**Background**

Children from ten years up want to build a machine that walks, and to see how it does so. We want a six-legged walking robot kit. Built up, it walks across a table or hard floor, notices an obstacle without touching it and turns away. Our shop is a plastics moulder with its own presses and toolroom.

**Goals**

- Walk ahead on a flat, hard floor at 40 mm/s or more.
- Notice a pale wall at a distance that the child can set, at least from 150 to 250 mm. Turn on the spot until the way is clear, then walk on.
- Keep its stance when switched off.
- Go together with a screwdriver and small side cutters, without soldering or glue.
- Run on household batteries, changed without taking legs or frame apart.

**Constraints**

- Volume: 20,000 kits a year.
- Size when built, wires included: at most 160 mm long, 150 mm wide and 140 mm high.
- Mass with batteries: at most 400 g.
- Drive supply: 3 V, and 3 W at most while walking.
- Loads: a child's hand pressing down on its back with 50 N, and a caught foot pulled fore or aft with 20 N. Neither may break or bend anything for good.
- A blocked leg must not overheat motor or wiring. EN 71-1 and EN IEC 62115 apply.
- Use is indoors and dry, with dust and hair on the floor.
- The toolroom can build at most eight moulds with side-moving cores for this kit.
- Bench labour covers press fits and small sub-assemblies only. The child builds the rest.

**Design reasoning**

**Six legs from 3 watts**

The power limit settles the layout first. A small 3 V motor takes up to 0.5 A when it works. One motor per leg would be 6 × 0.5 × 3 = 9 W, three times what I have. Two motors make exactly 3 W. One motor would save more, but turning on the spot needs the two sides to run opposite ways, so it would need a reversing clutch. I take two motors, one a side, each working three legs.

On each side a crank with 5.5 mm throw sits midway between two hips 85 mm apart. The middle leg hangs on the crank pin, and a slot in it slides on a fixed post 31 mm below the crank. Its foot therefore travels round a loop and rises and falls 5.5 mm either way. The outer legs only swing. When the middle foot is down it carries that side; when it is up the outer pair does. With the two sides set half a turn apart, the robot stands on three feet.

To swing the outer legs I could run a rod from the pin to each knee. That takes two layers outside the legs, where one shared link takes one. A layer is 5 mm of hub and 0.2 mm of play, so the rods would add 10.4 mm to the width and bring it to 145.6 of the 150 mm allowed. I use a single arched yoke that joins both knees, with an upright slot for the pin. It moves both legs alike.

The knees lie 32 mm below the hips and the feet 58 mm. An outer foot sweeps 2 × 5.5 × 58 / 32 = 20 mm. The middle foot gains about 9 mm while it is down, because its pin moves against it. One turn of the crank is worth about 29 mm.

**Holding still without power**

The 130-size toy motor gives 0.7 mN m at about 9,600 rpm. At 40 mm/s the crank needs 83 rpm, so the ratio must lie under 116. Spur pairs of 12 and 44 teeth give only 49 to 1 after three stages, and they run backward when the power goes. A single-start worm on a 24-tooth wheel does most of it in one stage. Its lead angle is 5.7 degrees, too flat for the legs to drive it back easily. One 12 to 44 pair follows, for 88 to 1 in all.

That gives 109 rpm. At an assumed efficiency of 37% the crank has 0.7 × 88 × 0.37 = 23 mN m. Lifting half of a 400 g robot on one middle foot takes 2 N × 5.5 mm = 11 mN m.

The worm lets the motors stand upright, shaft down, behind the cranks. Worm and output gear are nylon, and the wheel between them is acetal, so unlike plastics meet at each mesh. Both wheels turn freely on one 2 mm steel shaft, so the sides stay independent.

Left open, the gears could be reached through a gap 21 mm high behind the worms and one 23 mm long between motors and head. Each plate therefore carries a hood round its output gear and a wall behind its worm, and the motor base a roof between the hoods. They are moulded with plate and base, and being clear they still show the works.

**A crank pin with two layers on it**

Each crank shaft is 2.95 mm stainless steel in two flanged bronze bushes that together span 8.4 mm. The yoke's middle lies 18 mm outside them. Left overhanging, the pin would lever hard on so short a bearing. I therefore add a return crank, which brings the line back to the crank's axis, and a tie that carries this outer journal. The tie is keyed on two flats of the post, since it must not swing.

Hips and knees turn on acetal bushes of 6.4 mm. A hexagon at the end of each bottoms in a socket, so the M3 screw, turned snug to 0.1 N m, cannot pinch the leg. How much more the acetal bears is to be worked out. A caught foot bends a hip's bush hardest: 20 N at the foot and 36 N back from the yoke, 5.3 and 7.9 mm outside the socket, make about 180 N mm on 15.7 mm³, or 11 MPa.

**Moulds that open straight**

At 20,000 kits, moulding suits nearly everything. Plates, motor base, legs, yokes and ties are polycarbonate, which survives falls and shows the works when tinted clear. Legs and yokes are I-sections, alike on both faces, so one mould serves both sides of the robot. Feet and caps are elastomer, for grip and for a snap fit without tools. The rear shell of the head is polypropylene.

Side cores go where holes or grooves lie across the mould: motor base, battery carrier, tie, return crank, worm and rear shell. That makes six. The crank shaft is cold headed with its knurls, and the gear shaft is cut from wire.

**Two supplies, kept apart**

Two AA cells give the 3 V. The timers and the receiver need a steady 5 V, which two cells cannot give without a converter and which starting motors would disturb. A 9 V block with a regulator supplies them. Both batteries lie low between the plates, with the block above the cells. The block sits under a drawer-like cover that keeps it and its leads off the gears. With one screw out, the cover draws it 45 mm to the rear. The cells come out downward, 13 mm above the floor, once the lid under them is off. Without it, metal across the holder's contacts could short the cells ahead of the fuses. Two screws hold the lid to posts on the carrier, and it clears the floor by 11 mm.

An infrared diode in the dome's tip is pulsed at 38 kHz, and a hooded receiver picks up the echo, so steady lamplight does not disturb it. An echo reverses the left motor until about 1.8 s after the way is clear. A trimmer behind a hole in the dome sets the range. Motor leads push onto pins and run in two slotted sleeves. The battery plugs are keyed in two sizes, so they cannot be swapped. A cable tie on the carrier takes any tug on the battery leads. Each motor has a resettable fuse that holds 0.5 A and trips at 1 A; a stalled motor draws 1.6 A. Fuses, timers, regulator, transistors and trimmer are not in the model yet; the board is drawn without them.

**Who presses, who screws**

The works presses the worms on the motors, and the bushes, shaft, gear and crank into each plate. It also screws the AA holder to the carrier, because the holder's two nuts have no pocket. The child stands the motors in the base, snaps their sleeves over them, slides in the gear shaft and wheels, and closes base, carrier and rear shell between the plates. Then come legs, yokes, return cranks, ties and caps, then board, leads and dome, and last the batteries and the lid under the cells. The locknuts of hips, knees and feet sit in hexagons, so a screwdriver is enough.

**Check against the brief**

- Speed: 29 mm × 109 / 60 = 53 mm/s without slip. To be tested.
- Obstacle: I expect 100 to 300 mm. To be tested on pale and dark walls, with the turn on the spot and the walk on after it.
- Stance when off: the worm should hold it. To be tested with greased gears. If it creeps, the worm needs a flatter lead.
- Building: met, with the press fits and the AA holder done at the works, the board supplied ready soldered and the emitter in its shrunk sleeve. The cutters trim the cable tie.
- Battery change: met. Three screws free lid and cover, and legs and frame stay whole.
- Size: met, within 160 × 150 × 140 mm. Length is about 143 mm from wire loop to nose, and width 135 mm over the middle caps. Height is about 120 mm to the wire loops, and some 6 mm more as the middle feet lift the body.
- Mass: I planned on 300 g. The pieces now add up to about 350 g, still within 400 g.
- Power: not shown. I expect 2 × 0.3 A × 3 V = 1.8 W while walking, but at 0.5 A a motor it is 3 W, with nothing in hand. The current must be measured on fresh cells. A stalled motor exceeds its share until the fuse trips.
- Hand on the back: to be tested. With 25 N on each motor, the middle of the base sees 25 × 18.5 = 463 N mm, about 27 MPa. All 50 N midway between them gives about 50 MPa, close to polycarbonate's yield, so the rib between the motors must go deeper before release. Both sums leave out the roof over the gears, which stiffens the base. On the roof's own front edge, 50 N makes 50 × 21.4 = 1,070 N mm on 32.6 mm³, or 33 MPa.
- Caught foot: to be tested. 20 N at an outer foot is 36 N at the yoke and 0.2 N m at the crank, so 18 N on a gear tooth, about 19 MPa. There is no slip clutch, and I estimate that the nylon yields at a pull of 40 to 65 N.
- Blocked leg: to be tested, also on worn cells. At 1.8 V a stalled motor draws 1.6 × 1.8 / 3 = 0.96 A, which need not trip the fuse; if it overheats, the circuit needs a timed cut-out. Toy standards: to be tested. The guard leaves gaps of about 5 mm at most above and behind the gears. At the roof's front corners, 37.1 mm from the head's centre, the gap is 37.1 − 32.5 = 4.6 mm. That keeps a child's finger out, but long hair can still get in, and an assessor may object; the gaps must then be closed further. Floor dust and hair in gears and slots: to be tested. The lid closes on the AA holder to 0.2 mm. The finger cuts in the holder's long sides stay open, but only the cells' jackets lie behind them.
- Side-core moulds: met, six of eight.
- Volume and labour: moulding suits the volume. Bench time is not costed.

Two faults stay open. Nothing ties the two sides' cranks together, so their half-turn offset drifts. At times both middle feet come down together, and the robot rocks fore and aft on them. Each crank needs a position switch, so that one motor can wait for the other. And the motors stand 22.7 mm behind the middle, while three feet support the robot's centre line only to about 21 mm in mid-stride. A push right over the motors can rock it back onto its other rear foot. The motors must move forward, unless the buyer allows this; that is still to be asked.

design.py (build123d, millimetres) builds the pieces and their assembly, and ends with product, the parts list, where each made piece names the folder of its shop programs. Its other words: bodies: what moves as one, the first standing still; joins: how the copies of a body hold; joints: a tree, each at 0 in the pose drawn; loops: pins that close a linkage; couples: gears, screws, belts and cables; cables: drawn only; order: each copy with the way it comes from, and how far; show: about six seconds of the product at work; in_place: wound, tied or threaded where it sits; yearly: how many are made in a year; spec: the ratings, loads, sizes and flows of such a product; drives: what moves each axis; balances: it walks, flies, swims or balances. Part 1 of 3:

FILE: design.py
"""Six-legged walking robot kit: two worm drives, two Scotch yokes, six legs and an infrared eye.

x points forward, y to the robot's left. Heights are from the hip line; a "level" is a distance from the middle plane.
Plates, links and gears lie in their own XY plane with z outward; the pieces of the head have z forward.
"""
import functools
import math

from build123d import *


DRAFT, FINE_DRAFT = 1, 0.6
PLAY, RUNNING = 0.2, 0.15  # across a pivot and between layers; of steel in plastic
SOFT_GRIP, GRIP, LIGHT_GRIP = 0.3, 0.08, 0.03  # press fits: with a soft piece, in tough plastics, in polycarbonate or metal
LEAD_IN = 0.3

# Linkage
HIP_X = 42.5
THIGH, LEG = 32, 58  # hip to knee, hip to foot
THROW = 5.5
POST_DROP = 31
FOOT_R, SMALL_CAP_R, LARGE_CAP_R = 8, 7, 8
SWING = math.degrees(math.asin(THROW / THIGH))
MIDDLE_SWING = math.degrees(math.atan(THROW / POST_DROP))
KNEE_DROP = THIGH * math.cos(math.radians(SWING))
HIP_Z = FOOT_R + LEG * math.cos(math.radians(SWING))

# Levels
PLATE_LEVEL, PLATE_T, WEB = 36, 4, 1.6
PLATE_IN, PLATE_OUT = PLATE_LEVEL - WEB / 2, PLATE_LEVEL + WEB / 2
LINK_T, HUB_T, RIM, EDGE_R = 4.2, 5, 1.5, 0.5
THRUST_LEVEL = 42.6  # the faces that the legs run against
LEG_LEVEL = THRUST_LEVEL + PLAY + HUB_T / 2
YOKE_LEVEL = LEG_LEVEL + PLAY + HUB_T
HIP_CAP_LEVEL = LEG_LEVEL + HUB_T / 2 + PLAY
KNEE_CAP_LEVEL = YOKE_LEVEL + HUB_T / 2 + PLAY
CHEEK_T, TIE_T = 1.2, 3.8
TIE_LEVEL = KNEE_CAP_LEVEL + CHEEK_T + PLAY + TIE_T / 2
TIE_CAP_LEVEL = TIE_LEVEL + TIE_T / 2 + PLAY
FOOT_LEVEL = LEG_LEVEL + LINK_T / 2

# Pivots
PIVOT_D, HUB_D, M3_HOLE = 6.4, 9.6, 3.2
M3_NUT, FOOT_NUT, HOLDER_NUT = (3, 5.5, 2.4, 1.6), (2.5, 5, 2, 0.75), (2, 4, 1.6, 0.6)  # ISO 10511: thread, flats, hexagon, collar
KEY_FLATS, KEY_L, SNUG = M3_NUT[1], (HUB_T - WEB) / 2, 0.06  # one socket takes a pivot bush's hexagon or a locknut
HIP_NUT_LEVEL, REAR_BOSS_END = THRUST_LEVEL - KEY_L - 2, 33
SEAT_D, SEAT_H, SEAT_BORE, SEAT_FLOOR = 9.4, 3, 6.2, 1.1  # the flange that a cap grips
NECK_D, NECK_H, NECK_RAMP = 8.6, 0.7, 0.4  # the groove that its bead snaps into
CAP_SKIRT, CAP_WALL = 1, 1.6
FOOT_SEAT, FOOT_RECESS, FOOT_HOLE, FOOT_BOSS_D, FOOT_NUT_BOSS_D = 5.4, 5.6, 2.7, 6.4, 8.4
PIN_D, PIN_SHOULDER_D, SPIGOT_D, SPIGOT_FLAT, SPIGOT_L = 9, 12, 5.6, 2.2, 5
POST_D, POST_SHOULDER_D, POST_TOP, TIE_FLOOR = 8.3, 12, 55.4, 2
POST_KEY_D, POST_FLATS = 8.1, 6.4  # the end that keys the tie
FRAME_HOLE, FRAME_PILOT, PILOT_L, TAPPING_L = 2.8, 2.1, 8.5, 9.5  # 2.6 tapping screws
HEAD_HOLE, HEAD_PILOT = 2.4, 1.7  # 2.2 tapping screws

# Outlines
EYE_R, SHANK_R = 8.6, 7.5
BULGE_CENTRE, NOTCH_R = (-11, -16), 9.5
MIDDLE_EYE_R, MIDDLE_FRONT, MIDDLE_BACK = 8, ((-18.5, -23.5), 34), ((20.5, -26), 30)
ARCH_TOP_DROP, ARCH_UNDER_DROP, PEAK_R, PEAK_BLEND = 21.5, 15.5, 8.2, 22
TIE_TOP_R, TIE_FOOT_R, TIE_W, TIE_RIM, TIE_SLEEVE_D = 9, 8, 10, 2.2, 13
PLATE_END_R, PLATE_CROWN, PLATE_FLANK_R, PLATE_TIP, PLATE_TIP_R, PLATE_RIM = 11.5, 19.5, 120, (4, -47), 5, 1.8
PLATE_HOLE_AT, PLATE_HOLE_D = (25.5, -18), 6.5
PLATE_PEG_AT, PLATE_PEG_D, PLATE_PEG_END = (11.5, -10), 6, 27

# Gearing, 24 x 44 / 12 = 88 to 1
MODULE, PRESSURE_ANGLE, BACKLASH, SHIFT = 0.5, 20, 0.12, 0.3  # the pinion alone is shifted
WHEEL_TEETH, PINION_TEETH, GEAR_TEETH = 24, 12, 44
WORM_D, WORM_BORE, WORM_ENDS, WORM_LEAD = 5, 1.95, (-4.5, 5.1), math.pi * MODULE
FACE_W, PINION_W, GEAR_W = 3, 5.9, 4.8
WHEEL_X = -MODULE * ((PINION_TEETH + GEAR_TEETH) / 2 + SHIFT)
MOTOR_X, MOTOR_Y = WHEEL_X - (MODULE * WHEEL_TEETH + WORM_D) / 2, 16.7
WHEEL_HUB_D, WHEEL_HUB_L = 4.6, 0.5
WHEEL_IN, WHEEL_OUT = MOTOR_Y - FACE_W / 2 - WHEEL_HUB_L, MOTOR_Y + FACE_W / 2 + PINION_W + WHEEL_HUB_L
GEAR_HUB_D, CRANK_HUB_D = 6.6, 7.4
GEAR_SHAFT_D, GEAR_SHAFT_L, LUG_T = 2, 66, 2
LUG_HOLE = GEAR_SHAFT_D + SNUG  # the gear shaft slips through by hand, and the plates keep it in
SHAFT_D, SHAFT_END_D, SHAFT_END_L, SHAFT_HEAD_D, SHAFT_HEAD_H = 2.95, 2.6, 4.2, 4.4, 1.8
BUSH_BORE, BUSH_D, BUSH_L, BUSH_FLANGE_D, BUSH_FLANGE_T = 3, 6, 4, 9, 1.5  # flanged sintered bush 3 x 6 x 4
BEARING_IN, BEARING_BOSS_D = 25.5, 12.6
BUSH_GAP, END_FLOAT = 0.4, 0.6  # between the two bushes; of the crank shaft, once it bottoms in the crank
BEARING_OUT = BEARING_IN + 2 * (BUSH_L - BUSH_FLANGE_T) + BUSH_GAP
GEAR_IN = BEARING_IN - BUSH_FLANGE_T - END_FLOAT / 2 - GEAR_W
CRANK_IN, SHAFT_OUT = BEARING_OUT + BUSH_FLANGE_T + END_FLOAT / 2, THRUST_LEVEL - 1.2
DISC_D, CUP_BORE, CUP_D, CUP_BACK = 21, 22, 25.2, 33

# Guard of the gears: a hood and a rear wall on each plate, a roof on the motor base
GUARD_R, GUARD_T, GUARD_IN, GUARD_CORNER, GUARD_FRONT = 12.2, 1.4, GEAR_IN - 1.5, (-7.4, -9.4), 11
GUARD_REAR, GUARD_TOP, GUARD_LEDGE = -28.6, 5.5, -16.5

# 130-size motor, its base and its sleeve
MOTOR_D, MOTOR_FLATS, MOTOR_L, MOTOR_CAP_L, MOTOR_BOSS_D, MOTOR_BOSS_H, MOTOR_SHAFT_D, MOTOR_SHAFT_L = 20.1, 15.1, 25, 5, 6.1, 1.6, 2, 9
MOTOR_TAB_X, MOTOR_TAB = 6.6, (0.4, 2, 3)
MOTOR_Z, MOTOR_TURN = 7.5, -30
BASE_W, BASE_TOP, BASE_SCREW_Z, BASE_END_R, BASE_BOSS_D, BASE_BOSS_L = 24.5, 12, 8, 5, 5.6, 9.1
DECK_Z = BASE_TOP - WEB
SLEEVE_D, SLEEVE_BORE, SLEEVE_H, FLANGE_D, FLANGE_T, LID_T = 23.6, 20.9, 19.6, 26.4, 1.4, 1.3
NOTCH_W, NOTCH_Z = 6, 14
HOOK_W, HOOK_BARB, HOOK_SLIT, HOOK_ROOT, HOOK_CATCH, HOOK_L = 4.6, 0.6, 1.1, 8.5, -WEB - 0.3, 4.2

# Batteries and their carrier
BLOCK_W, BLOCK_T, BLOCK_CASE, BLOCK_L, BLOCK_CLIPPED, BLOCK_PITCH, BLOCK_R = 26.5, 17.5, 46.2, 48.5, 51.7, 12.7, 2.2  # 6LR61
BLOCK_X = -3.25
RAIL_Z, RAIL_T, RAIL_END, RAIL_REAR = PLATE_PEG_AT[1] - PLATE_PEG_D / 2, 1.2, 31, -21  # on the plates, over the block's cover
COVER_T, COVER_W, COVER_PLAY, COVER_RIB_H, COVER_BAY = 1.3, 66.4, 0.5, 10, (6.7, 13.5)
COVER_TOP, COVER_L = RAIL_Z - PLAY, BLOCK_W + 2 * (COVER_PLAY + COVER_T)
COVER_REAR, COVER_FRONT = BLOCK_X - COVER_L / 2, BLOCK_X + COVER_L / 2
COVER_SCREW_AT, COVER_NUT_SEAT, GRIP_L, GRIP_H = (-24.5, 18), 4, 15, 15
CARRIER_T, CARRIER_REAR, CARRIER_W, CARRIER_SCREW_X = 1.8, -21, 67, 10
CARRIER_TOP, CARRIER_FRONT = COVER_TOP - COVER_T - BLOCK_T - 0.3, COVER_FRONT + RIM
CARRIER_Z, CARRIER_UNDER = CARRIER_TOP - CARRIER_T / 2, CARRIER_TOP - CARRIER_T
KERB_Y, KERB_H = PLATE_IN - BASE_BOSS_L, (BASE_BOSS_D - CARRIER_T) / 2
LEAD_NOTCH_AT, LEAD_NOTCH_W = (-16.5, -30.4), 3.4
STRAP_AT, STRAP_BAR, STRAP_W, STRAP_T = (18, -19), 3, 2.5, 1  # the cable tie that anchors all four battery leads
CELL_D, CELL_L, CELL_PITCH = 14.3, 50.3, 15.4  # AA
HOLDER_L, HOLDER_W, HOLDER_H, HOLDER_WALL, HOLDER_X, HOLDER_SCREW_Y = 58, 32, 12, 1.4, -4.5, 14
HOLDER_Z, HOLDER_SCREW_Z = CARRIER_Z - BASE_BOSS_D / 2, CARRIER_TOP - 2.2
CELL_BAY = 14.7  # for the largest AA cell of IEC 60086
CELL_Z = HOLDER_WALL + CELL_BAY / 2
CELL_LID_T, CELL_LID_EAR, CELL_LID_TOP = 1.4, 2, HOLDER_Z - HOLDER_H - PLAY
CELL_LID_UNDER = HOLDER_Z - CELL_Z - CELL_BAY / 2 - PLAY - CELL_LID_T
LID_SCREWS = [(HOLDER_X + way * 19.5, way * 12) for way in (-1, 1)]

# Head: places are (y, z) from its centre
HEAD_R, SEAM, SHELL_T, DOME_T, LIP_T, LIP_H = 32.5, 1, 2.1, 1.6, 0.9, 2
BAND_H, BAND_T, CROWN_LINE, DIMPLE, RELIEF = 2.5, 0.3, -25, (3.6, 24, 29), 0.4  # on the shell: its rim, the ring round its back, the oblong on its top
EAR_LEVEL, EAR_T, EAR_R = 31, 1.8, 10.5
EAR_BOSS_X, EAR_PILOT_D, EAR_PILOT_END = -8.2, 5.5, HIP_NUT_LEVEL - sum(M3_NUT[2:]) - PLAY
NOSE_D, NOSE_H, NOSE_BOSS_D, NOSE_BOSS_H = 5.8, 2, 8, 7
SOCKET_AT, SOCKET_D, SOCKET_BACK, SOCKET_DEPTH = (19.5, 17), 7.8, -30, 6
LEAD_HOLE_AT, LEAD_HOLE = (-3, -22), (8.4, 6.4)  # passes the battery plugs
BOARD_R, BOARD_W, BOARD_T, BOARD_SLOT, BOARD_SLOT_Z = 29.5, 47, 1.6, (19, 6.2), -0.5
BOARD_SCREWS, DOME_SCREWS = [(-18.5, 6), (18.5, 6)], [(-14, -19), (14, -19)]
HEAD_POST_D, WELL_BORE, WELL_D, WELL_FLOOR = 4.6, 5, 7.6, 1.8
PIN_ROW_Z, PIN_PITCH, BOARD_PIN_D, TERMINAL_SEAT, TERMINAL_L, TAB_TERMINAL_L = 15, 4.5, 1.3, 1.5, 11, 8.5
MOTOR_PINS = [(k * PIN_PITCH, PIN_ROW_Z) for k in (-3.5, -2.5, 2.5, 3.5)]  # right motor, left motor
# Keyed battery plugs, neither of which enters the other's socket: place, pitch, post, socket, height when mated
CELL_PLUG = (PIN_PITCH, PIN_ROW_Z), 2.5, 0.64, (7.4, 5.75, 7), 9.8  # JST XH
BLOCK_PLUG = (-PIN_PITCH, PIN_ROW_Z), 2, 0.5, (5.9, 4.5, 6), 8  # JST PH
CELL_POSTS, BLOCK_POSTS = ([(u + way * pitch / 2, v) for way in (-1, 1)] for (u, v), pitch, *_ in (CELL_PLUG, BLOCK_PLUG))
PLUG_WALL, PLUG_FLOOR, PLUG_KEY, LEG_HOLE, FINE_LEG_HOLE = 0.8, 2, 1.4, 1, 0.8
EMITTER_PINS = [(-PIN_PITCH / 2, -8), (PIN_PITCH / 2, -8)]
LED_D, LED_H, LED_FLANGE_D, LED_PITCH, LED_RECESS, SHRINK_T, SHRINK_TAIL = 3, 5.2, 3.8, 2.54, 0.8, 0.4, 5
EMITTER_Z = SEAM + HEAD_R + NOSE_H - LED_RECESS - LED_H
EYE_AT, EYE_CASE, EYE_LENS_D, EYE_LEGS, HOOD_L, HOOD_T = (0, -21), (5, 6.95, 2.8), 4, 6.4, 9, 1.2
EYE_PINS = [(EYE_AT[0] + k * LED_PITCH, EYE_AT[1] + EYE_LEGS) for k in (1, 0, -1)]  # Minicast case on its back, legs up: 1 output, 2 ground, 3 supply
SWITCH_Z, SWITCH_BODY, SWITCH_TRAVEL, LEVER = 25, (13, 6.4, 6.6), 3, (2.5, 5.5, 2)
SWITCH_PINS = [(u, v) for v in (1.6, -1.6) for u in (-4, 0, 4)]
SWITCH_NOTCH = (7, 5.5)
TRIMMER_AT, TRIMMER_HOLE = (14, 0.2), 3.2

# Leads
LEAD_D, THIN_LEAD_D, TUBE_D, TUBE_BORE, TUBE_PITCH, TUBE_WINDOW = 1.3, 1.1, 5.5, 4.2, 10, (5, 2.6)
TUBE_WAYS = {-1: [(0, -25.5, 18.5), (-9, -30.3, 20), (-19, -32, 20.5), (-30, -31.5, 19.5), (-42, -29, 18.5), (-51, -25, 21.5), (-54, -21, 28), (-50.5, -18, 36)],
             1: [(3, 20.2, 18), (-4.5, 22.5, 22), (-10, 26, 29.5), (-16.5, 27.5, 38), (-25, 27, 43.5), (-33, 25, 46.5), (-41.5, 22.5, 47), (-49, 19.5, 46), (-54, 17, 44)]}

SIDES = RIGHT, LEFT = -1, 1
ACROSS, UP, DOWN, AHEAD, BEHIND = (0, -1, 0), (0, 0, 1), (0, 0, -1), (1, 0, 0), (-1, 0, 0)
LOW, HIGH = (Align.CENTER, Align.CENTER, Align.MIN), (Align.CENTER, Align.CENTER, Align.MAX)
CUT = Mode.SUBTRACT


# Sketches and features that several pieces share

def meet(a, reach_a, b, reach_b):
    """The point at those distances from a and b, on the left of the way from a to b."""
    a, way = Vector(a), Vector(b) - Vector(a)
    along = (reach_a ** 2 - reach_b ** 2 + way.length ** 2) / (2 * way.length)
    way = way.normalized()
    return a + way * along + way.rotate(Axis.Z, 90) * math.sqrt(reach_a ** 2 - along ** 2)


def flipped(rounds):
    return [((-Vector(c).X, Vector(c).Y), r) for c, r in reversed(rounds)]


def belt(*rounds):
    """The outline of a belt laid anticlockwise round circles (centre, radius); a negative radius is a hollow."""
    rounds = [(Vector(c), r) for c, r in rounds]
    pairs = list(zip(rounds, rounds[1:] + rounds[:1]))
    normals = []
    for (a, ra), (b, rb) in pairs:
        cosine = (ra - rb) / (b - a).length
        normals.append((b - a).normalized().rotate(Axis.Z, -math.degrees(math.acos(round(cosine, 9)))))
    with BuildSketch(mode=Mode.PRIVATE) as outline:
        with BuildLine():
            for k, ((a, ra), (b, rb)) in enumerate(pairs):
                TangentArc(a + normals[k - 1] * ra, a + normals[k] * ra, tangent=normals[k - 1].rotate(Axis.Z, 90))
                if (a + normals[k] * ra - b - normals[k] * rb).length > 1e-4:
                    Line(a + normals[k] * ra, b + normals[k] * rb)
        make_face()
    return outline.sketch


def disc(d, at=(0, 0)):
    return Sketch([Face(Wire.make_circle(d / 2)).moved(Pos(*at))])


def oblong(w, h, at=(0, 0)):
    return Sketch([Face.make_rect(w, h).moved(Pos(*at))])


def slot(d, a, b):
    return belt((a, d / 2), (b, d / 2))


def flatted(d, flats):
    with BuildSketch(mode=Mode.PRIVATE) as outline:
        Circle(d / 2)
        Rectangle(d + 1, flats, mode=Mode.INTERSECT)
    return outline.sketch


def hexagon(flats, at=(0, 0)):
    with BuildSketch(mode=Mode.PRIVATE) as outline:
        with Locations(at):
            RegularPolygon(flats / 2, 6, major_radius=False)
    return outline.sketch


def tablet(w, h, r, at=(0, 0)):
    with BuildSketch(mode=Mode.PRIVATE) as outline:
        with Locations(at):
            RectangleRounded(w, h, r)
    return outline.sketch


def raised(outline, start, end, draft=0, mode=Mode.ADD):
    """Extrudes the outline from z = start to z = end; with draft it narrows on the way."""
    solid = extrude(outline, abs(end - start), dir=(0, 0, 1), taper=draft, mode=Mode.PRIVATE)
    return add((solid if end > start else solid.mirror(Plane.XY)).moved(Pos(0, 0, start)), mode=mode)


def turned(*profile, mode=Mode.ADD):
    """Revolves a profile of (r, z) corners about z."""
    with BuildSketch(Plane.XZ, mode=Mode.PRIVATE) as section:
        with BuildLine():
            Polyline(*profile, close=True)
        make_face()
    revolve(section.sketch, Axis.Z, mode=mode)


def mouth(d, z, way, at=(0, 0)):
    """The lead-in of a hole that starts at z and runs the given way."""
    raised(disc(d + 2 * LEAD_IN, at), z, z + way * 2 * LEAD_IN, 45, CUT)


def hex_socket(flats, z, floor, at=(0, 0)):
    """Keeps a nut or a bush from turning; it opens at z with a lead-in."""
    raised(hexagon(flats, at), z, floor, mode=CUT)
    raised(hexagon(flats + 2 * LEAD_IN, at), z, z + math.copysign(2 * LEAD_IN, floor - z), 45, CUT)


def cap_groove(z, at=(0, 0)):
    with BuildPart(mode=Mode.PRIVATE) as ring:
        top = NECK_H + NECK_RAMP
        turned((NECK_D / 2, 0), (SEAT_D / 2 + 1, 0), (SEAT_D / 2 + 1, top), (SEAT_D / 2, top), (NECK_D / 2, NECK_H))
    add(ring.part.moved(Pos(*at, z)), mode=CUT)


def root_fillet(part, z, *diameters, r=0.6):
    """Blends the round bosses of those diameters into the face at z."""
    rings = part.edges().filter_by(GeomType.CIRCLE).filter_by_position(Axis.Z, z - 0.01, z + 0.01)
    fillet([ring for ring in rings if any(abs(2 * ring.radius - d) < 0.15 for d in diameters)], r)


def corners(outline):
    """The vertices at which an outline turns sharply."""
    def sharp(vertex):
        a, b = (edge.tangent_at(Vector(vertex)) for edge in outline.edges() if any((Vector(v) - Vector(vertex)).length < 1e-5 for v in edge.vertices()))
        return a.cross(b).length > 0.05
    return [vertex for vertex in outline.vertices() if sharp(vertex)]


def ribbed(outline, thick, rim, lands, level=0):
    """A plate of I-section: a web inside a rim. The lands keep the full thickness."""
    with BuildSketch(mode=Mode.PRIVATE) as panel:
        add(outline)
        offset(amount=-rim)
        for land in lands:
            add(land, mode=CUT)
        if lands:
            fillet(corners(panel.sketch), 0.6)
    with BuildPart(mode=Mode.PRIVATE) as half:
        raised(outline, 0, thick / 2, DRAFT)
        fillet(half.faces().sort_by(Axis.Z)[-1].edges(), EDGE_R)
        raised(panel.sketch, thick / 2, WEB / 2, 2 * DRAFT, CUT)
        mirror(about=Plane.XY)
    add(half.part.moved(Pos(0, 0, level)))


def hub(at, ring_r):
    """A link's hub, with a groove between it and the ring that a cap lies on."""
    for way in SIDES:
        raised(disc(2 * (ring_r - RIM), at), way * LINK_T / 2, way * WEB / 2, 2 * DRAFT, CUT)
        raised(disc(HUB_D, at), 0, way * HUB_T / 2, DRAFT)


def eye(at, ring_r):
    """A hub that turns on a pivot bush."""
    hub(at, ring_r)
    raised(disc(PIVOT_D + PLAY, at), -HUB_T, HUB_T, mode=CUT)
    for way in SIDES:
        mouth(PIVOT_D + PLAY, way * HUB_T / 2, -way, at)


def knuckle(at):
    """A hub with a socket on each face: one takes the pivot bush, the other its locknut."""
    hub(at, SHANK_R)
    raised(disc(M3_HOLE, at), -HUB_T, HUB_T, mode=CUT)
    for way in SIDES:
        hex_socket(KEY_FLATS + SNUG, way * HUB_T / 2, way * WEB / 2, at)


def ankle(at):
    """A socket on each face: one takes the foot's stem, the other its locknut."""
    for way in SIDES:
        raised(disc(2 * (SHANK_R - RIM), at), way * LINK_T / 2, way * WEB / 2, 2 * DRAFT, CUT)
        raised(disc(FOOT_NUT_BOSS_D, at), 0, way * LINK_T / 2, DRAFT)
        hex_socket(FOOT_NUT[1] + SNUG, way * LINK_T / 2, way * WEB / 2, at)
    raised(disc(FOOT_HOLE, at), -WEB, WEB, mode=CUT)


def guide(width, a, b):
    """A slot with a raised rim, for a pin to slide in."""
    for way in SIDES:
        raised(slot(width + 2 * RIM, a, b), 0, way * HUB_T / 2, DRAFT)
    raised(slot(width, a, b), -HUB_T, HUB_T, mode=CUT)
    for way in SIDES:
        raised(slot(width + 2 * LEAD_IN, a, b), way * HUB_T / 2, way * (HUB_T / 2 - 2 * LEAD_IN), 45, CUT)


def toothed(teeth, shift=0, turn=0, backlash=BACKLASH):
    """The outline of an involute wheel with rounded roots, and a tooth at the angle turn."""
    pressure = math.radians(PRESSURE_ANGLE)
    pitch = MODULE * teeth / 2
    base, tip, root = pitch * math.cos(pressure), pitch + MODULE * (1 + shift), pitch - MODULE * (1.25 - shift)
    thickness = MODULE * (math.pi / 2 + 2 * shift * math.tan(pressure)) - backlash

    def flank(r, tooth, way):
        angle = math.acos(min(base / r, 1))
        half = thickness / (2 * pitch) + math.tan(pressure) - pressure - math.tan(angle) + angle
        return Vector(r, 0).rotate(Axis.Z, turn + tooth * 360 / teeth + way * math.degrees(half))

    heel = root + MODULE / 4
    foot, edges = max(base, heel), []
    for tooth in range(teeth):
        for way in (-1, 1):
            edges.append(Edge.make_three_point_arc(*(flank(r, tooth, way) for r in (foot, (foot + tip) / 2, tip))))
            if heel < foot:
                edges.append(Edge.make_line(flank(heel, tooth, way), flank(foot, tooth, way)))
        bottom = Vector(root, 0).rotate(Axis.Z, turn + (tooth + 0.5) * 360 / teeth)
        edges += [Edge.make_line(flank(tip, tooth, -1), flank(tip, tooth, 1)), Edge.make_three_point_arc(flank(heel, tooth, 1), bottom, flank(heel, tooth + 1, -1))]
    return Sketch([Face(Wire(edges))])


def tooth_lead_in(tip, z, way):
    """Bevels the ends of the teeth on the face at z, which looks the given way."""
    turned((tip - 2 * LEAD_IN, z), (tip + 0.1, z), (tip + 0.1, z - way * (2 * LEAD_IN + 0.1)), mode=CUT)


# Frame

def plate_outline():
    hip = (HIP_X, 0)
    crown_r = (PLATE_CROWN ** 2 + HIP_X ** 2 - PLATE_END_R ** 2) / (2 * (PLATE_CROWN - PLATE_END_R))
    flank = meet(hip, PLATE_END_R + PLATE_FLANK_R, PLATE_TIP, PLATE_TIP_R + PLATE_FLANK_R)
    front = [(PLATE_TIP, PLATE_TIP_R), (flank, -PLATE_FLANK_R), (hip, PLATE_END_R)]
    return belt(*front, ((0, PLATE_CROWN - crown_r), crown_r), *flipped(front))


def base_end(more, top):
    """The section at each end of the motor base, grown by more."""
    with BuildSketch(mode=Mode.PRIVATE) as outline:
        with Locations((MOTOR_X, BASE_SCREW_Z)):
            Circle(BASE_END_R + more)
            Rectangle(BASE_W, BASE_W, align=(Align.CENTER, Align.MIN), mode=CUT)
        with Locations((MOTOR_X, BASE_SCREW_Z - more)):
            Rectangle(BASE_W + 2 * more, top - BASE_SCREW_Z + more, align=(Align.CENTER, Align.MIN))
    return outline.sketch


def collar(at, end):
    """On a plate's inner face: locates a screw boss of the carrier or the shell."""
    raised(disc(BASE_BOSS_D + 2.8, at), PLATE_IN, end, DRAFT)
    raised(disc(BASE_BOSS_D + PLAY / 2, at), PLATE_IN, end, -FINE_DRAFT, CUT)
    mouth(BASE_BOSS_D + PLAY, end, 1, at)


@functools.cache
def make_right_plate():
    post, front_hip, shaft, ear_screw = (0, -POST_DROP), (HIP_X, 0), (WHEEL_X, 0), (HIP_X + EAR_BOSS_X, 0)
    rim_out = PLATE_LEVEL + PLATE_T / 2
    with BuildPart() as plate:
        ribbed(plate_outline(), PLATE_T, PLATE_RIM, [], PLATE_LEVEL)
        # pocket for the motor base
        raised(base_end(PLAY + RIM, BASE_TOP + RIM), PLATE_IN, PLATE_IN - RIM)
        raised(base_end(PLAY / 2, BASE_TOP + PLAY / 2), PLATE_IN, PLATE_IN - RIM, mode=CUT)
        raised(base_end(PLAY / 2 + LEAD_IN, BASE_TOP + PLAY / 2 + LEAD_IN), PLATE_IN - RIM, PLATE_IN - RIM + LEAD_IN, 45, CUT)
        # collars that take the carrier's bosses, and the rail that holds the block's cover down
        for x in (-CARRIER_SCREW_X, CARRIER_SCREW_X):
            collar((x, CARRIER_Z), PLATE_IN - RIM)
        raised(oblong(PLATE_PEG_AT[0] - RAIL_REAR, RAIL_T, ((PLATE_PEG_AT[0] + RAIL_REAR) / 2, RAIL_Z + RAIL_T / 2 + 0.1)), PLATE_IN, RAIL_END, FINE_DRAFT)
        # cup for the crank disc, and the boss for its bushes
        raised(disc(CUP_D), PLATE_LEVEL, rim_out, DRAFT)
        raised(disc(CUP_D), PLATE_LEVEL, CUP_BACK, DRAFT)
        raised(disc(BEARING_BOSS_D + 0.4), CUP_BACK, BEARING_IN, DRAFT)
        raised(disc(5.4, shaft), PLATE_IN, WHEEL_OUT + PLAY, DRAFT)  # gear shaft's boss
        raised(disc(PLATE_PEG_D, PLATE_PEG_AT), PLATE_IN, PLATE_PEG_END, DRAFT)
        raised(disc(CUP_BORE), rim_out, CUP_BACK + WEB, DRAFT, CUT)
        raised(disc(BUSH_FLANGE_D + 0.8), CUP_BACK + WEB, BEARING_OUT, DRAFT, CUT)
        raised(disc(BUSH_D - LIGHT_GRIP), BEARING_OUT, BEARING_IN, mode=CUT)
        mouth(BUSH_D - LIGHT_GRIP, BEARING_OUT, -1)
        mouth(BUSH_D - LIGHT_GRIP, BEARING_IN, 1)
        raised(disc(GEAR_SHAFT_D + PLAY / 2, shaft), GEAR_SHAFT_L / 2 + 2 * PLAY, WHEEL_OUT, -FINE_DRAFT, CUT)
        mouth(GEAR_SHAFT_D + 1.5 * PLAY, WHEEL_OUT + PLAY, 1, shaft)
        raised(disc(PLATE_PEG_D / 2, PLATE_PEG_AT), PLATE_PEG_END, PLATE_IN, DRAFT, CUT)
        # ring that the head sits on
        raised(disc(2 * EAR_R - 1, front_hip), PLATE_IN, EAR_LEVEL, DRAFT)
        raised(disc(2 * EAR_R - 4, front_hip), EAR_LEVEL, PLATE_IN, DRAFT, CUT)
        collar(ear_screw, EAR_LEVEL)
        # hip bosses: the pivot bush is keyed in from outside, the locknut wedges in its socket from inside
        for x, end in (-HIP_X, REAR_BOSS_END), (HIP_X, EAR_LEVEL):
            raised(disc(HUB_D + 0.4, (x, 0)), PLATE_OUT, THRUST_LEVEL, DRAFT)
            raised(disc(HUB_D - 0.4, (x, 0)), PLATE_IN, end, DRAFT)
            hex_socket(KEY_FLATS + SNUG, THRUST_LEVEL, THRUST_LEVEL - KEY_L, (x, 0))
            raised(hexagon(KEY_FLATS, (x, 0)), HIP_NUT_LEVEL, end, -FINE_DRAFT, CUT)
            raised(hexagon(KEY_FLATS + 3 * LEAD_IN, (x, 0)), end, end + 2 * LEAD_IN, 45, CUT)
            raised(disc(M3_HOLE, (x, 0)), HIP_NUT_LEVEL, THRUST_LEVEL, mode=CUT)
        # hollow post that guides the middle leg and carries the tie
        raised(disc(POST_SHOULDER_D, post), PLATE_OUT, THRUST_LEVEL, DRAFT)
        raised(disc(POST_D, post), THRUST_LEVEL, HIP_CAP_LEVEL - PLAY / 2, FINE_DRAFT)
        raised(Pos(*post) * flatted(POST_KEY_D, POST_FLATS), HIP_CAP_LEVEL - PLAY / 2, POST_TOP, FINE_DRAFT)
        raised(disc(POST_D, post), PLATE_IN, THRUST_LEVEL - 2, DRAFT, CUT)
        raised(disc(POST_D - 3.6, post), THRUST_LEVEL - 2, THRUST_LEVEL + 2, DRAFT, CUT)
        raised(disc(FRAME_PILOT + 0.1, post), POST_TOP, THRUST_LEVEL + 4, FINE_DRAFT, CUT)
        root_fillet(plate, PLATE_OUT, POST_SHOULDER_D, HUB_D + 0.4, CUP_D)
        root_fillet(plate, CUP_BACK, BEARING_BOSS_D + 0.4)
        for at in (MOTOR_X, BASE_SCREW_Z), (-CARRIER_SCREW_X, CARRIER_Z), (CARRIER_SCREW_X, CARRIER_Z), ear_screw:
            raised(disc(FRAME_HOLE, at), PLATE_IN, PLATE_OUT, mode=CUT)
        for way in SIDES:
            raised(disc(PLATE_HOLE_D, (way * PLATE_HOLE_AT[0], PLATE_HOLE_AT[1])), PLATE_IN, PLATE_OUT, mode=CUT)
        # guard: a hood round the output gear, a wall behind the worm, and a ledge from the wall to the block's cover
        with BuildSketch(mode=Mode.PRIVATE) as hood:
            Circle(GUARD_R + GUARD_T)
            Circle(GUARD_R, mode=CUT)
            with Locations(GUARD_CORNER):
                Rectangle(2 * CUP_D, 2 * CUP_D, align=(Align.MIN, Align.MIN), mode=Mode.INTERSECT)
        raised(hood.sketch, PLATE_IN, GUARD_IN, FINE_DRAFT)
        ledge = RAIL_Z + 0.3 + WEB / 2
        raised(oblong(WEB, GUARD_TOP - ledge, (GUARD_REAR, (GUARD_TOP + ledge) / 2)), PLATE_IN, PLAY, FINE_DRAFT)
        raised(oblong(GUARD_LEDGE - GUARD_REAR + 0.3, WEB, ((GUARD_LEDGE + GUARD_REAR - 0.3) / 2, ledge)), PLATE_IN, PLAY, FINE_DRAFT)
    return plate.part


def make_left_plate():
    with BuildPart() as plate:
        add(make_right_plate())
        mirror(about=Plane.YZ, mode=Mode.REPLACE)
    return plate.part


def motor_place(side):
    return Pos(MOTOR_X, side * MOTOR_Y) * Rot(0, 0, MOTOR_TURN)


def motor_well(more=0):
    return flatted(MOTOR_D + 0.4 + 2 * more, MOTOR_FLATS + 0.4 + 2 * more)


def make_motor_base():
    floor_under, lowest = MOTOR_Z - WEB, BASE_SCREW_Z - BASE_END_R - 1
    with BuildPart() as skirt:
        raised(oblong(BASE_W, 2 * PLATE_IN, (MOTOR_X, 0)), DECK_Z, lowest, DRAFT)
        raised(oblong(BASE_W - 2 * RIM, 2 * (PLATE_IN - WEB), (MOTOR_X, 0)), lowest, DECK_Z, DRAFT, CUT)
        extrude(Plane.XZ * base_end(0, BASE_TOP), PLATE_LEVEL, both=True, mode=Mode.INTERSECT)
    with BuildPart() as bosses:
        for side in SIDES:
            raised(oblong(2 * BASE_BOSS_D, BASE_BOSS_L - 1, (MOTOR_X, side * (PLATE_IN - (BASE_BOSS_L + 1) / 2))), DECK_Z, lowest, DRAFT)
        extrude(Plane.XZ * slot(BASE_BOSS_D, (MOTOR_X, BASE_SCREW_Z), (MOTOR_X, BASE_TOP)), PLATE_LEVEL, both=True, mode=Mode.INTERSECT)
    with BuildPart() as base:
        with BuildSketch() as deck:
            with Locations((MOTOR_X, 0)):
                Rectangle(BASE_W, 2 * PLATE_IN)
                with Locations(*[(0, side * MOTOR_Y) for side in SIDES]):
                    Circle(FLANGE_D / 2)
        raised(deck.sketch, DECK_Z, BASE_TOP)
        add([skirt.part, bosses.part])
        edge = MOTOR_X + BASE_W / 2 - 1
        raised(oblong(GUARD_FRONT - edge, 2 * (GUARD_IN - 2 * PLAY), ((GUARD_FRONT + edge) / 2, 0)), BASE_TOP, BASE_TOP - 1.5 * WEB, DRAFT)  # roof between the plates' hoods
        raised(oblong(1.2, 2 * MOTOR_Y, (MOTOR_X, 0)), DECK_Z, floor_under, DRAFT)  # rib between the wells
        for side in SIDES:
            raised(motor_place(side) * motor_well(1.4), DECK_Z, floor_under, DRAFT)
            # lug that holds the gear shaft against the worm
            raised(oblong(6, LUG_T, (WHEEL_X, side * (WHEEL_IN - PLAY - LUG_T / 2))), DECK_Z, -3, FINE_DRAFT)
            extrude(Plane.XZ.offset(-side * PLATE_IN) * disc(FRAME_PILOT, (MOTOR_X, BASE_SCREW_Z)), PILOT_L, dir=(0, -side, 0), mode=CUT)
        extrude(Plane.XZ * disc(LUG_HOLE, (WHEEL_X, 0)), WHEEL_IN, both=True, mode=CUT)
        for side in SIDES:
            raised(motor_place(side) * motor_well(), BASE_TOP, MOTOR_Z, DRAFT, CUT)
            raised(motor_place(side) * disc(MOTOR_BOSS_D + RUNNING), MOTOR_Z, floor_under, mode=CUT)
            raised(oblong(9, 16, (WHEEL_X + 0.4, side * (WHEEL_IN + 8))), MOTOR_Z, floor_under, mode=CUT)  # the worm wheel's way in
            with BuildSketch() as hook_slots:
                Circle(SLEEVE_D / 2 + 0.05)
                Circle(SLEEVE_BORE / 2 - HOOK_BARB - 0.3, mode=CUT)
                Rectangle(HOOK_W + 0.4, 2 * SLEEVE_D, mode=Mode.INTERSECT)
            raised(motor_place(side) * hook_slots.sketch, BASE_TOP, DECK_Z, mode=CUT)
    return base.part


def sleeve_room(mode=Mode.ADD):
    """The room for the motor."""
    raised(disc(SLEEVE_BORE), 0, SLEEVE_H - LID_T, FINE_DRAFT, mode)
    raised(flatted(MOTOR_D + 0.1, MOTOR_FLATS + 0.1), SLEEVE_H - LID_T, MOTOR_Z + MOTOR_L - BASE_TOP, DRAFT, mode)


def make_motor_sleeve():
    ceiling = MOTOR_Z + MOTOR_L - BASE_TOP
    outer, inner, catch = SLEEVE_D / 2, SLEEVE_BORE / 2, HOOK_CATCH
    with BuildPart() as hooks:
        turned((inner, 0), (outer, 0), (outer, catch), (outer + HOOK_BARB, catch), (outer + HOOK_BARB, catch - 0.5), (outer - 0.3, -HOOK_L), (inner + 0.1, -HOOK_L))
        raised(oblong(HOOK_W, 2 * FLANGE_D), 0, -2 * HOOK_L, DRAFT, Mode.INTERSECT)
    with BuildPart() as sleeve:
        raised(disc(FLANGE_D), 0, FLANGE_T, DRAFT)
        Box(HOOK_W + 2 * HOOK_SLIT, 2 * FLANGE_D, 4 * FLANGE_T, mode=CUT)
        raised(disc(SLEEVE_D), 0, SLEEVE_H, DRAFT)
        fillet(sleeve.faces().sort_by(Axis.Z)[-1].edges(), 0.3)
        raised(flatted(MOTOR_D + 2, MOTOR_FLATS + 2.5), SLEEVE_H, ceiling + 0.6, 2 * DRAFT)
        raised(flatted(MOTOR_D + 1.8, MOTOR_FLATS + 2.3), ceiling + 0.6, ceiling + LID_T, 35)
        with BuildSketch() as beads:
            Circle(outer - 0.9)
            Circle(outer - 2, mode=CUT)
            Rectangle(8, SLEEVE_D, mode=Mode.INTERSECT)
        raised(beads.sketch, SLEEVE_H, SLEEVE_H + 1, 3 * DRAFT)
        sleeve_room(CUT)
        raised(disc(MOTOR_BOSS_D + 0.3), ceiling, ceiling + LID_T, mode=CUT)
        for way in SIDES:
            raised(sleeve_notch(way), ceiling + LID_T, NOTCH_Z, DRAFT, CUT)
            raised(oblong(HOOK_SLIT, FLANGE_D, (way * (HOOK_W + HOOK_SLIT) / 2, 0)), 0, HOOK_ROOT, FINE_DRAFT, CUT)
            for across in SIDES:
                raised(sleeve_groove(way, across), ceiling + LID_T, NOTCH_Z, DRAFT, CUT)
        add(hooks.part)
    return sleeve.part


def sleeve_notch(way):
    """Leaves a motor terminal free."""
    return slot(NOTCH_W, (way * (MOTOR_TAB_X + 1.2), 0), (way * FLANGE_D / 2, 0))


def sleeve_groove(way, across):
    """One of the four cuts in the sleeve's shoulder, beside the motor's flats."""
    return oblong(HOOK_SLIT, 4, (way * (HOOK_W + HOOK_SLIT) / 2, across * (MOTOR_FLATS / 2 + 3.6)))


def make_battery_carrier():
    """The AA holder hangs under it; the 9 V block lies on it, under its cover."""
    (strap_x, strap_y), (notch_x, notch_y) = STRAP_AT, LEAD_NOTCH_AT
    with BuildPart() as carrier:
        with BuildSketch() as deck:
            add(tablet(CARRIER_FRONT - CARRIER_REAR, CARRIER_W, 1, ((CARRIER_FRONT + CARRIER_REAR) / 2, 0)))
            add(slot(FOOT_NUT_BOSS_D, COVER_SCREW_AT, (0, COVER_SCREW_AT[1])))
            add(tablet(2 * STRAP_BAR + 4, STRAP_W + 6, 1, (strap_x - STRAP_BAR / 2 - 2, strap_y)))
            add([slot(BASE_BOSS_D + 1, at, (HOLDER_X, at[1])) for at in LID_SCREWS])
            add(oblong(STRAP_T + 1, STRAP_W + 1, (strap_x - (STRAP_BAR + STRAP_T + 1) / 2, strap_y)), mode=CUT)
            add(slot(LEAD_NOTCH_W, (notch_x, notch_y + 0.2), (notch_x, -PLATE_OUT)), mode=CUT)
        raised(deck.sketch, CARRIER_UNDER, CARRIER_TOP)
        with BuildSketch() as kerb:  # flared at the rear, where the cover slides in
            with BuildLine():
                inside = [(COVER_REAR + 4, KERB_Y + 1), (-CARRIER_SCREW_X - 1, KERB_Y), (COVER_FRONT + 0.1, KERB_Y)]
                outside = [(CARRIER_FRONT, KERB_Y + 2), (COVER_REAR + 4, KERB_Y + 2)]
                Polyline(*inside, *[(x, -y) for x, y in inside[::-1] + outside[::-1]], *outside, close=True)
            make_face()
        raised(kerb.sketch, CARRIER_TOP, CARRIER_TOP + KERB_H - 0.1)
        raised(disc(BASE_BOSS_D + 0.4, COVER_SCREW_AT), CARRIER_UNDER, HOLDER_Z, DRAFT)
        raised(disc(FOOT_HOLE, COVER_SCREW_AT), HOLDER_Z, CARRIER_TOP, mode=CUT)
        for at in LID_SCREWS:  # posts for the lid under the cells
            raised(disc(BASE_BOSS_D + 0.4, at), CARRIER_UNDER, CELL_LID_TOP, DRAFT)
            raised(disc(FRAME_PILOT + 0.1, at), CELL_LID_TOP, CELL_LID_TOP + PILOT_L, FINE_DRAFT, CUT)
        for side in SIDES:
            end = Plane.XZ.offset(-side * PLATE_IN)
            for x in (-CARRIER_SCREW_X, CARRIER_SCREW_X):
                extrude(end * disc(BASE_BOSS_D, (x, CARRIER_Z)), BASE_BOSS_L, dir=(0, -side, 0))
                extrude(end * disc(FRAME_PILOT + 0.1, (x, CARRIER_Z)), side * PILOT_L, taper=FINE_DRAFT, mode=CUT)
            pad = HOLDER_X, side * HOLDER_SCREW_Y
            raised(disc(7.4, pad), CARRIER_UNDER, HOLDER_Z, DRAFT)
            raised(oblong(HOLDER_W - 6, 1.4, pad), CARRIER_UNDER, HOLDER_Z, DRAFT)
            with Locations((*pad, CARRIER_TOP)):
                CounterBoreHole(1.1, 2.2, CARRIER_TOP - HOLDER_SCREW_Z, CARRIER_TOP - HOLDER_Z)
    return carrier.part


def cover_box(less, mode=Mode.ADD):
    """The cover's outside, less so much all round: the block's room, and a bay in which its leads turn."""
    bay_l, bay_w = COVER_BAY
    for w, h, at in (COVER_L, COVER_W, (BLOCK_X, 0)), (COVER_L, bay_w, (BLOCK_X - bay_l, (bay_w - COVER_W) / 2)):
        raised(tablet(w - 2 * less, h - 2 * less, 2 - less, at), CARRIER_TOP, COVER_TOP - less, FINE_DRAFT, mode)


def cover_steps(mode=Mode.ADD):
    """The cover's ends pass over the carrier's kerbs and bosses, and over the leads as it is drawn out."""
    for side in SIDES:
        raised(oblong(3 * COVER_L, COVER_L, (BLOCK_X, side * (KERB_Y - PLAY + COVER_L / 2))), CARRIER_TOP, CARRIER_TOP + KERB_H + PLAY, 3 * DRAFT, mode)


def make_block_cover():
    """A drawer, open below, that shuts the 9 V block and its leads off from the gears. Its screw out, it is drawn back by its grip and brings the block along."""
    ceiling, end_y, seat = COVER_TOP - COVER_T, BLOCK_CLIPPED / 2 + PLAY + COVER_T / 2, CARRIER_TOP + COVER_NUT_SEAT
    screw_x, screw_y = COVER_SCREW_AT
    with BuildPart() as cover:
        cover_box(0)
        raised(slot(FOOT_NUT_BOSS_D + 1, COVER_SCREW_AT, (COVER_REAR, screw_y)), CARRIER_TOP, CARRIER_TOP + WEB, DRAFT)
        raised(disc(FOOT_NUT_BOSS_D, COVER_SCREW_AT), CARRIER_TOP, seat + FOOT_NUT[2], DRAFT)
        raised(oblong(COVER_REAR - screw_x, WEB, ((COVER_REAR + screw_x) / 2 + 0.5, screw_y)), CARRIER_TOP, seat, DRAFT)
        raised(oblong(GRIP_L + 1, WEB, (COVER_REAR + 0.5 - GRIP_L / 2, 0)), CARRIER_TOP, CARRIER_TOP + GRIP_H, FINE_DRAFT)
        raised(slot(WEB, (COVER_REAR - GRIP_L, -2), (COVER_REAR - GRIP_L, 2)), CARRIER_TOP, CARRIER_TOP + GRIP_H, FINE_DRAFT)
        cover_box(COVER_T, CUT)
        cover_steps(CUT)
        # ribs at the block's foot and behind its clip
        for side, length in (LEFT, COVER_L - COVER_T), (RIGHT, COVER_L - 6):
            raised(oblong(length, COVER_T, (COVER_FRONT - (COVER_T + length) / 2, side * end_y)), ceiling, ceiling - COVER_RIB_H, FINE_DRAFT)
        hex_socket(FOOT_NUT[1] - LIGHT_GRIP, seat + FOOT_NUT[2], seat, COVER_SCREW_AT)
        raised(disc(FOOT_HOLE, COVER_SCREW_AT), CARRIER_TOP, seat, mode=CUT)
    return cover.part


def make_cell_lid():
    """Shuts the AA holder from below, so that no metal can lie across its contacts."""
    with BuildPart() as lid:
        raised(tablet(HOLDER_W, HOLDER_L, 1, (HOLDER_X, 0)), CELL_LID_TOP, CELL_LID_UNDER, DRAFT)
        for at in LID_SCREWS:
            raised(slot(BASE_BOSS_D + 1, at, (HOLDER_X, at[1])), CELL_LID_TOP, CELL_LID_TOP - CELL_LID_EAR, DRAFT)
        raised(tablet(HOLDER_W - 2 * CELL_LID_T, HOLDER_L - 2 * CELL_LID_T, 0.6, (HOLDER_X, 0)), CELL_LID_TOP, CELL_LID_UNDER + CELL_LID_T, DRAFT, CUT)
        for at in LID_SCREWS:
            raised(disc(FRAME_HOLE, at), CELL_LID_TOP, CELL_LID_TOP - CELL_LID_EAR, mode=CUT)
    return lid.part


# Legs and links

def shank_blend(bulge, way):
    """The small hollow where a bulge runs into the straight shank."""
    (x, y), r, blend = *bulge, 1.5
    across = way * (SHANK_R + blend)
    return (across, y - math.sqrt((r + blend) ** 2 - (across - x) ** 2)), -blend


def make_outer_leg():
    hip, knee, foot = (0, 0), (0, -THIGH), (0, -LEG)
    bulge = BULGE_CENTRE, math.hypot(*BULGE_CENTRE) + EYE_R
    notch = meet(knee, SHANK_R + NOTCH_R, hip, EYE_R + NOTCH_R), -NOTCH_R
    outline = belt((hip, EYE_R), notch, (knee, SHANK_R), (foot, SHANK_R), shank_blend(bulge, 1), bulge)
    with BuildPart() as leg:
        ribbed(outline, LINK_T, RIM, [disc(2 * EYE_R - 0.4, hip), disc(2 * SHANK_R - 0.4, knee), disc(2 * SHANK_R - 0.4, foot)])
        eye(hip, EYE_R)
        knuckle(knee)
        ankle(foot)
    return leg.part


def make_middle_leg():
    top, foot = (0, 0), (0, -LEG)
    ends = (0, THROW + 0.3 - POST_DROP), (0, -THROW - 0.3 - POST_DROP)
    outline = belt((top, MIDDLE_EYE_R), MIDDLE_BACK, shank_blend(MIDDLE_BACK, -1), (foot, SHANK_R), shank_blend(MIDDLE_FRONT, 1), MIDDLE_FRONT)
    with BuildPart() as leg:
        ribbed(outline, LINK_T, RIM, [disc(2 * MIDDLE_EYE_R - 0.4, top), disc(2 * SHANK_R - 0.4, foot)])
        for way in SIDES:
            raised(disc(PIN_SHOULDER_D), 0, way * HUB_T / 2, DRAFT)
        raised(disc(PIN_D + PLAY), -HUB_T, HUB_T, mode=CUT)
        for way in SIDES:
            mouth(PIN_D + PLAY, way * HUB_T / 2, -way)
        guide(POST_D + PLAY, *ends)
        ankle(foot)
    return leg.part


def make_yoke():
    knee, top_centre, under_centre = (HIP_X, 0), (0, -ARCH_TOP_DROP), (0, -ARCH_UNDER_DROP)
    low, high = (0, THIGH - THROW - 0.3), (0, THIGH + THROW + 0.5)
    top_r, under_r = math.hypot(HIP_X, ARCH_TOP_DROP) + SHANK_R, math.hypot(HIP_X, ARCH_UNDER_DROP) - SHANK_R
    front = [(meet(low, PEAK_R + 3, under_centre, under_r - 3), -3), (under_centre, -under_r), (knee, SHANK_R), (top_centre, top_r),
             (meet(high, PEAK_R + PEAK_BLEND, top_centre, top_r + PEAK_BLEND), -PEAK_BLEND)]
    outline = belt((low, PEAK_R), *front, (high, PEAK_R), *flipped(front))
    with BuildPart() as yoke:
        ribbed(outline, LINK_T, RIM, [slot(2 * PEAK_R - 2, low, high), *[disc(2 * SHANK_R - 0.4, (x, 0)) for x in (-HIP_X, HIP_X)]])
        guide(PIN_D + PLAY / 2, low, high)  # the crank pin's draft gives the rest of the play
        for x in (-HIP_X, HIP_X):
            eye((x, 0), SHANK_R)
    return yoke.part


def make_tie():
    top, post, blend = (0, 0), (0, -POST_DROP), 2
    across = TIE_W / 2 + blend
    front = [((across, math.sqrt((TIE_FOOT_R + blend) ** 2 - across ** 2) - POST_DROP), -blend), ((across, -math.sqrt((TIE_TOP_R + blend) ** 2 - across ** 2)), -blend)]
    outline = belt((post, TIE_FOOT_R), *front, (top, TIE_TOP_R), *flipped(front))
    sleeve_end, post_top, cap = HIP_CAP_LEVEL - TIE_LEVEL, POST_TOP - TIE_LEVEL, TIE_CAP_LEVEL - TIE_LEVEL
    with BuildPart() as tie:
        ribbed(outline, TIE_T, TIE_RIM, [disc(2 * TIE_TOP_R - 0.4, top), disc(2 * TIE_FOOT_R - 0.4, post)])
        raised(disc(TIE_SLEEVE_D, post), -TIE_T / 2, sleeve_end, DRAFT)
        raised(disc(SEAT_D, post), TIE_T / 2, cap + SEAT_H)
        chamfer(tie.faces().sort_by(Axis.Z)[-1].edges(), LEAD_IN)
        cap_groove(cap, post)
        # the screw draws it down on the post's tapered flats, so that it cannot swing
        raised(Pos(*post) * flatted(POST_KEY_D + SNUG, POST_FLATS - LIGHT_GRIP), sleeve_end, post_top, FINE_DRAFT, CUT)
        raised(Pos(*post) * flatted(POST_KEY_D + 2 * LEAD_IN, POST_FLATS + 2 * LEAD_IN), sleeve_end, sleeve_end + 2 * LEAD_IN, 45, CUT)
        raised(disc(SEAT_BORE, post), cap + SEAT_H, post_top + TIE_FLOOR, DRAFT, CUT)
        raised(disc(FRAME_HOLE, post), post_top, post_top + TIE_FLOOR, mode=CUT)
        raised(disc(SEAT_D + PLAY), -TIE_T, TIE_T, mode=CUT)
        mouth(SEAT_D + PLAY, -TIE_T / 2, 1)
    return tie.part


def make_pivot_bush():
    """Its hexagon bottoms in the socket and bears the leg's load, so the locknut need only be snug (0.1 N m)."""
    socket, c = -HUB_T - 2 * PLAY, LEAD_IN
    end = socket + PLAY / 2
    with BuildPart() as bush:
        turned((0, end), (PIVOT_D / 2, end), (PIVOT_D / 2, 0), (SEAT_D / 2, 0), (SEAT_D / 2, SEAT_H - c), (SEAT_D / 2 - c, SEAT_H),
               (SEAT_BORE / 2 + 0.05, SEAT_H), (SEAT_BORE / 2, SEAT_FLOOR), (0, SEAT_FLOOR))
        raised(hexagon(KEY_FLATS), end, socket - KEY_L)
        Hole(M3_HOLE / 2)
        cap_groove(0)
    return bush.part


def domed(r):
    """A hemisphere on a short skirt."""
    with BuildSketch(Plane.XZ, mode=Mode.PRIVATE) as section:
        with BuildLine():
            Polyline((0, CAP_SKIRT + r), (0, 0), (r, 0), (r, CAP_SKIRT))
            RadiusArc((r, CAP_SKIRT), (0, CAP_SKIRT + r), -r)
        make_face()
    revolve(section.sketch, Axis.Z)


def cap_of(r):
    bore, bead, room, ceiling = (SEAT_D - GRIP) / 2, NECK_D / 2, SEAT_D / 2 - 0.6, r - CAP_WALL
    with BuildPart() as cap:
        domed(r)
        with BuildSketch(Plane.XZ):
            with BuildLine():
                spring = room - 0.1, CAP_SKIRT + math.sqrt(ceiling ** 2 - (room - 0.1) ** 2)
                Polyline((0, CAP_SKIRT + ceiling), (0, 0), (bead + LEAD_IN, 0), (bead, LEAD_IN), (bead, NECK_H), (bore, NECK_H + NECK_RAMP), (bore, SEAT_H), (room, SEAT_H), spring)
                RadiusArc(spring, (0, CAP_SKIRT + ceiling), -ceiling)
            make_face()
        revolve(axis=Axis.Z, mode=CUT)
    return cap.part


def make_large_cap():
    return cap_of(LARGE_CAP_R)


def make_small_cap():
    return cap_of(SMALL_CAP_R)


def make_foot():
    with BuildPart() as foot:
        domed(FOOT_R)
        raised(disc(FOOT_RECESS + 0.1), FOOT_R + CAP_SKIRT, FOOT_SEAT, DRAFT, CUT)
        raised(disc(FOOT_NUT[1]), 0, (WEB - LINK_T) / 2, DRAFT)  # stem for the leg's socket
        raised(disc(FOOT_HOLE), -LINK_T, FOOT_SEAT, mode=CUT)
        turned((FOOT_BOSS_D / 2, 0), (SHANK_R - RIM, 0), (SHANK_R - RIM - 0.2, 3), (4.5, 4.2), (3.4, 4.2), mode=CUT)
    return foot.part


# Drive

def spigot(more=0):
    with BuildSketch(mode=Mode.PRIVATE) as outline:
        with Locations((-THROW, 0)):
            Circle((SPIGOT_D + more) / 2)
        with Locations((-THROW + SPIGOT_FLAT + more / 2, 0)):
            Rectangle(SPIGOT_D, SPIGOT_D, align=(Align.MIN, Align.CENTER), mode=CUT)
    return outline.sketch

def make_crank():
    """z = 0 is the back of the disc; the pin stands at -x. The hub runs through the disc, and the shaft is pressed to the floor of its bore."""
    pin, hub_end, face = (-THROW, 0), CRANK_IN - PLATE_IN, PLATE_LEVEL + PLATE_T / 2 - PLATE_IN
    shoulder, top = THRUST_LEVEL - PLATE_IN, KNEE_CAP_LEVEL - PLATE_IN
    floor = SHAFT_OUT - PLATE_IN
    with BuildSketch() as boss:
        add([disc(PIN_SHOULDER_D, pin), disc(CRANK_HUB_D)])
        Circle(DISC_D / 2 - 0.2, mode=Mode.INTERSECT)
    with BuildPart() as crank:
        raised(disc(DISC_D), 0, face, DRAFT)
        raised(disc(CRANK_HUB_D), 0, hub_end, DRAFT)
        raised(boss.sketch, face, shoulder, DRAFT)
        with Locations((*pin, shoulder)):
            Cone(PIN_D / 2, PIN_D / 2 - 0.12, top - shoulder, align=LOW)
        chamfer(crank.faces().sort_by(Axis.Z)[-1].edges(), LEAD_IN)
        raised(spigot(SNUG), top, top - SPIGOT_L - PLAY, mode=CUT)
        mouth(SPIGOT_D + SNUG, top, -1, pin)
        raised(disc(2 * SPIGOT_FLAT - PLAY, pin), top - SPIGOT_L - PLAY, WEB, DRAFT, CUT)
        wide, narrow, step = (SHAFT_D - GRIP) / 2, (SHAFT_END_D - GRIP) / 2, floor - SHAFT_END_L
        turned((0, hub_end), (wide, hub_end), (wide, step), (narrow, step + 0.4), (narrow, floor), (0, floor), mode=CUT)
        mouth(SHAFT_D - GRIP, hub_end, 1)
    return crank.part


def make_return_crank():
    """Carries the crank pin's end back to the axis, where it runs in the tie. It slips into the pin by hand, keyed by its flat, and the tie keeps it there."""
    top = TIE_CAP_LEVEL + SEAT_H - KNEE_CAP_LEVEL
    with BuildPart() as crank:
        raised(slot(PIN_SHOULDER_D, (-THROW, 0), (0, 0)), 0, CHEEK_T, DRAFT)
        raised(disc(SEAT_D), CHEEK_T, top)
        raised(spigot(), 0, -SPIGOT_L)
        ends = crank.faces().sort_by(Axis.Z)
        chamfer(ends[0].edges() + ends[-1].edges(), LEAD_IN)
        cap_groove(top - SEAT_H)
        raised(disc(SEAT_BORE), top, CHEEK_T + PLAY, DRAFT, CUT)
        raised(disc(2.4, (-THROW - 0.2, 0)), -SPIGOT_L, -PLAY, DRAFT, CUT)
    return crank.part


def make_output_gear():
    """z = 0 is its flat inner face."""
    recess_d = MODULE * (GEAR_TEETH - 8.5)
    with BuildPart() as gear:
        raised(toothed(GEAR_TEETH, backlash=BACKLASH / 2), 0, GEAR_W)
        tooth_lead_in(MODULE * (GEAR_TEETH / 2 + 1), 0, -1)
        raised(disc(recess_d), GEAR_W, WEB, 2 * DRAFT, CUT)
        raised(disc(GEAR_HUB_D), WEB, GEAR_W, DRAFT)
        root_fillet(gear, WEB, GEAR_HUB_D, recess_d - 0.2, r=0.4)
        raised(disc(SHAFT_D - GRIP), 0, GEAR_W, mode=CUT)
        mouth(SHAFT_D - GRIP, 0, 1)
    return gear.part


def make_worm_wheel():
    ends = WHEEL_IN - MOTOR_Y, WHEEL_OUT - MOTOR_Y
    with BuildPart() as wheel:
        raised(toothed(WHEEL_TEETH, backlash=BACKLASH + 0.04), -FACE_W / 2, FACE_W / 2)  # straight teeth leave room for the worm's lead
        raised(toothed(PINION_TEETH, SHIFT, 180 / PINION_TEETH, BACKLASH / 2), FACE_W / 2, FACE_W / 2 + PINION_W)
        tooth_lead_in(MODULE * (PINION_TEETH / 2 + 1 + SHIFT), FACE_W / 2 + PINION_W, 1)
        raised(disc(8.4), -FACE_W / 2, 0, 5, CUT)
        raised(disc(WHEEL_HUB_D), *ends)
        raised(disc(GEAR_SHAFT_D + RUNNING), *ends, mode=CUT)
        mouth(GEAR_SHAFT_D + RUNNING, ends[0], 1)
    return wheel.part


def make_worm():
    """Single start, right-handed; a groove lies at z = 0 on +x. The motor's shaft bottoms in its bore."""
    tip, root, slope = WORM_D / 2 + MODULE, WORM_D / 2 - 1.25 * MODULE, math.tan(math.radians(PRESSURE_ANGLE))
    half_width = lambda r: WORM_LEAD / 4 + BACKLASH / 2 + (r - WORM_D / 2) * slope
    with BuildPart() as groove:
        with BuildSketch(Plane.XZ):
            with BuildLine():
                Polyline(*[(r, way * half_width(r)) for r, way in ((root, -1), (tip + 0.1, -1), (tip + 0.1, 1), (root, 1))], close=True)
            make_face()
        sweep(path=Edge.make_helix(WORM_LEAD, WORM_LEAD, WORM_D / 2), is_frenet=True)
    with BuildPart() as worm:
        raised(Rot(0, 0, 45) * disc(2 * tip), *WORM_ENDS)
        for turn in range(math.floor(WORM_ENDS[0] / WORM_LEAD) - 1, math.ceil(WORM_ENDS[1] / WORM_LEAD) + 1):
            add(groove.part.moved(Pos(0, 0, turn * WORM_LEAD)), mode=CUT)
        raised(disc(WORM_BORE), MOTOR_Z - MOTOR_SHAFT_L, WORM_ENDS[1], mode=CUT)
        mouth(WORM_BORE, WORM_ENDS[1], -1)
    return worm.part


def half_shaft_profile():
    end, c = SHAFT_OUT - GEAR_IN, LEAD_IN
    step = end - SHAFT_END_L
    return [(0, -SHAFT_HEAD_H), (SHAFT_HEAD_D / 2 - 0.5, -SHAFT_HEAD_H), (SHAFT_HEAD_D / 2, 0.5 - SHAFT_HEAD_H), (SHAFT_HEAD_D / 2, 0), (SHAFT_D / 2 + 0.2, 0), (SHAFT_D / 2, 0.2),
            (SHAFT_D / 2, step - 0.2), (SHAFT_END_D / 2, step + 0.2), (SHAFT_END_D / 2, end - c), (SHAFT_END_D / 2 - c, end), (0, end)]


def make_half_shaft():
    """Knurled under the head for the gear, and on its reduced end for the crank; the step lies deep inside the crank's hub."""
    with BuildPart() as shaft:
        turned(*half_shaft_profile())
    return shaft.part
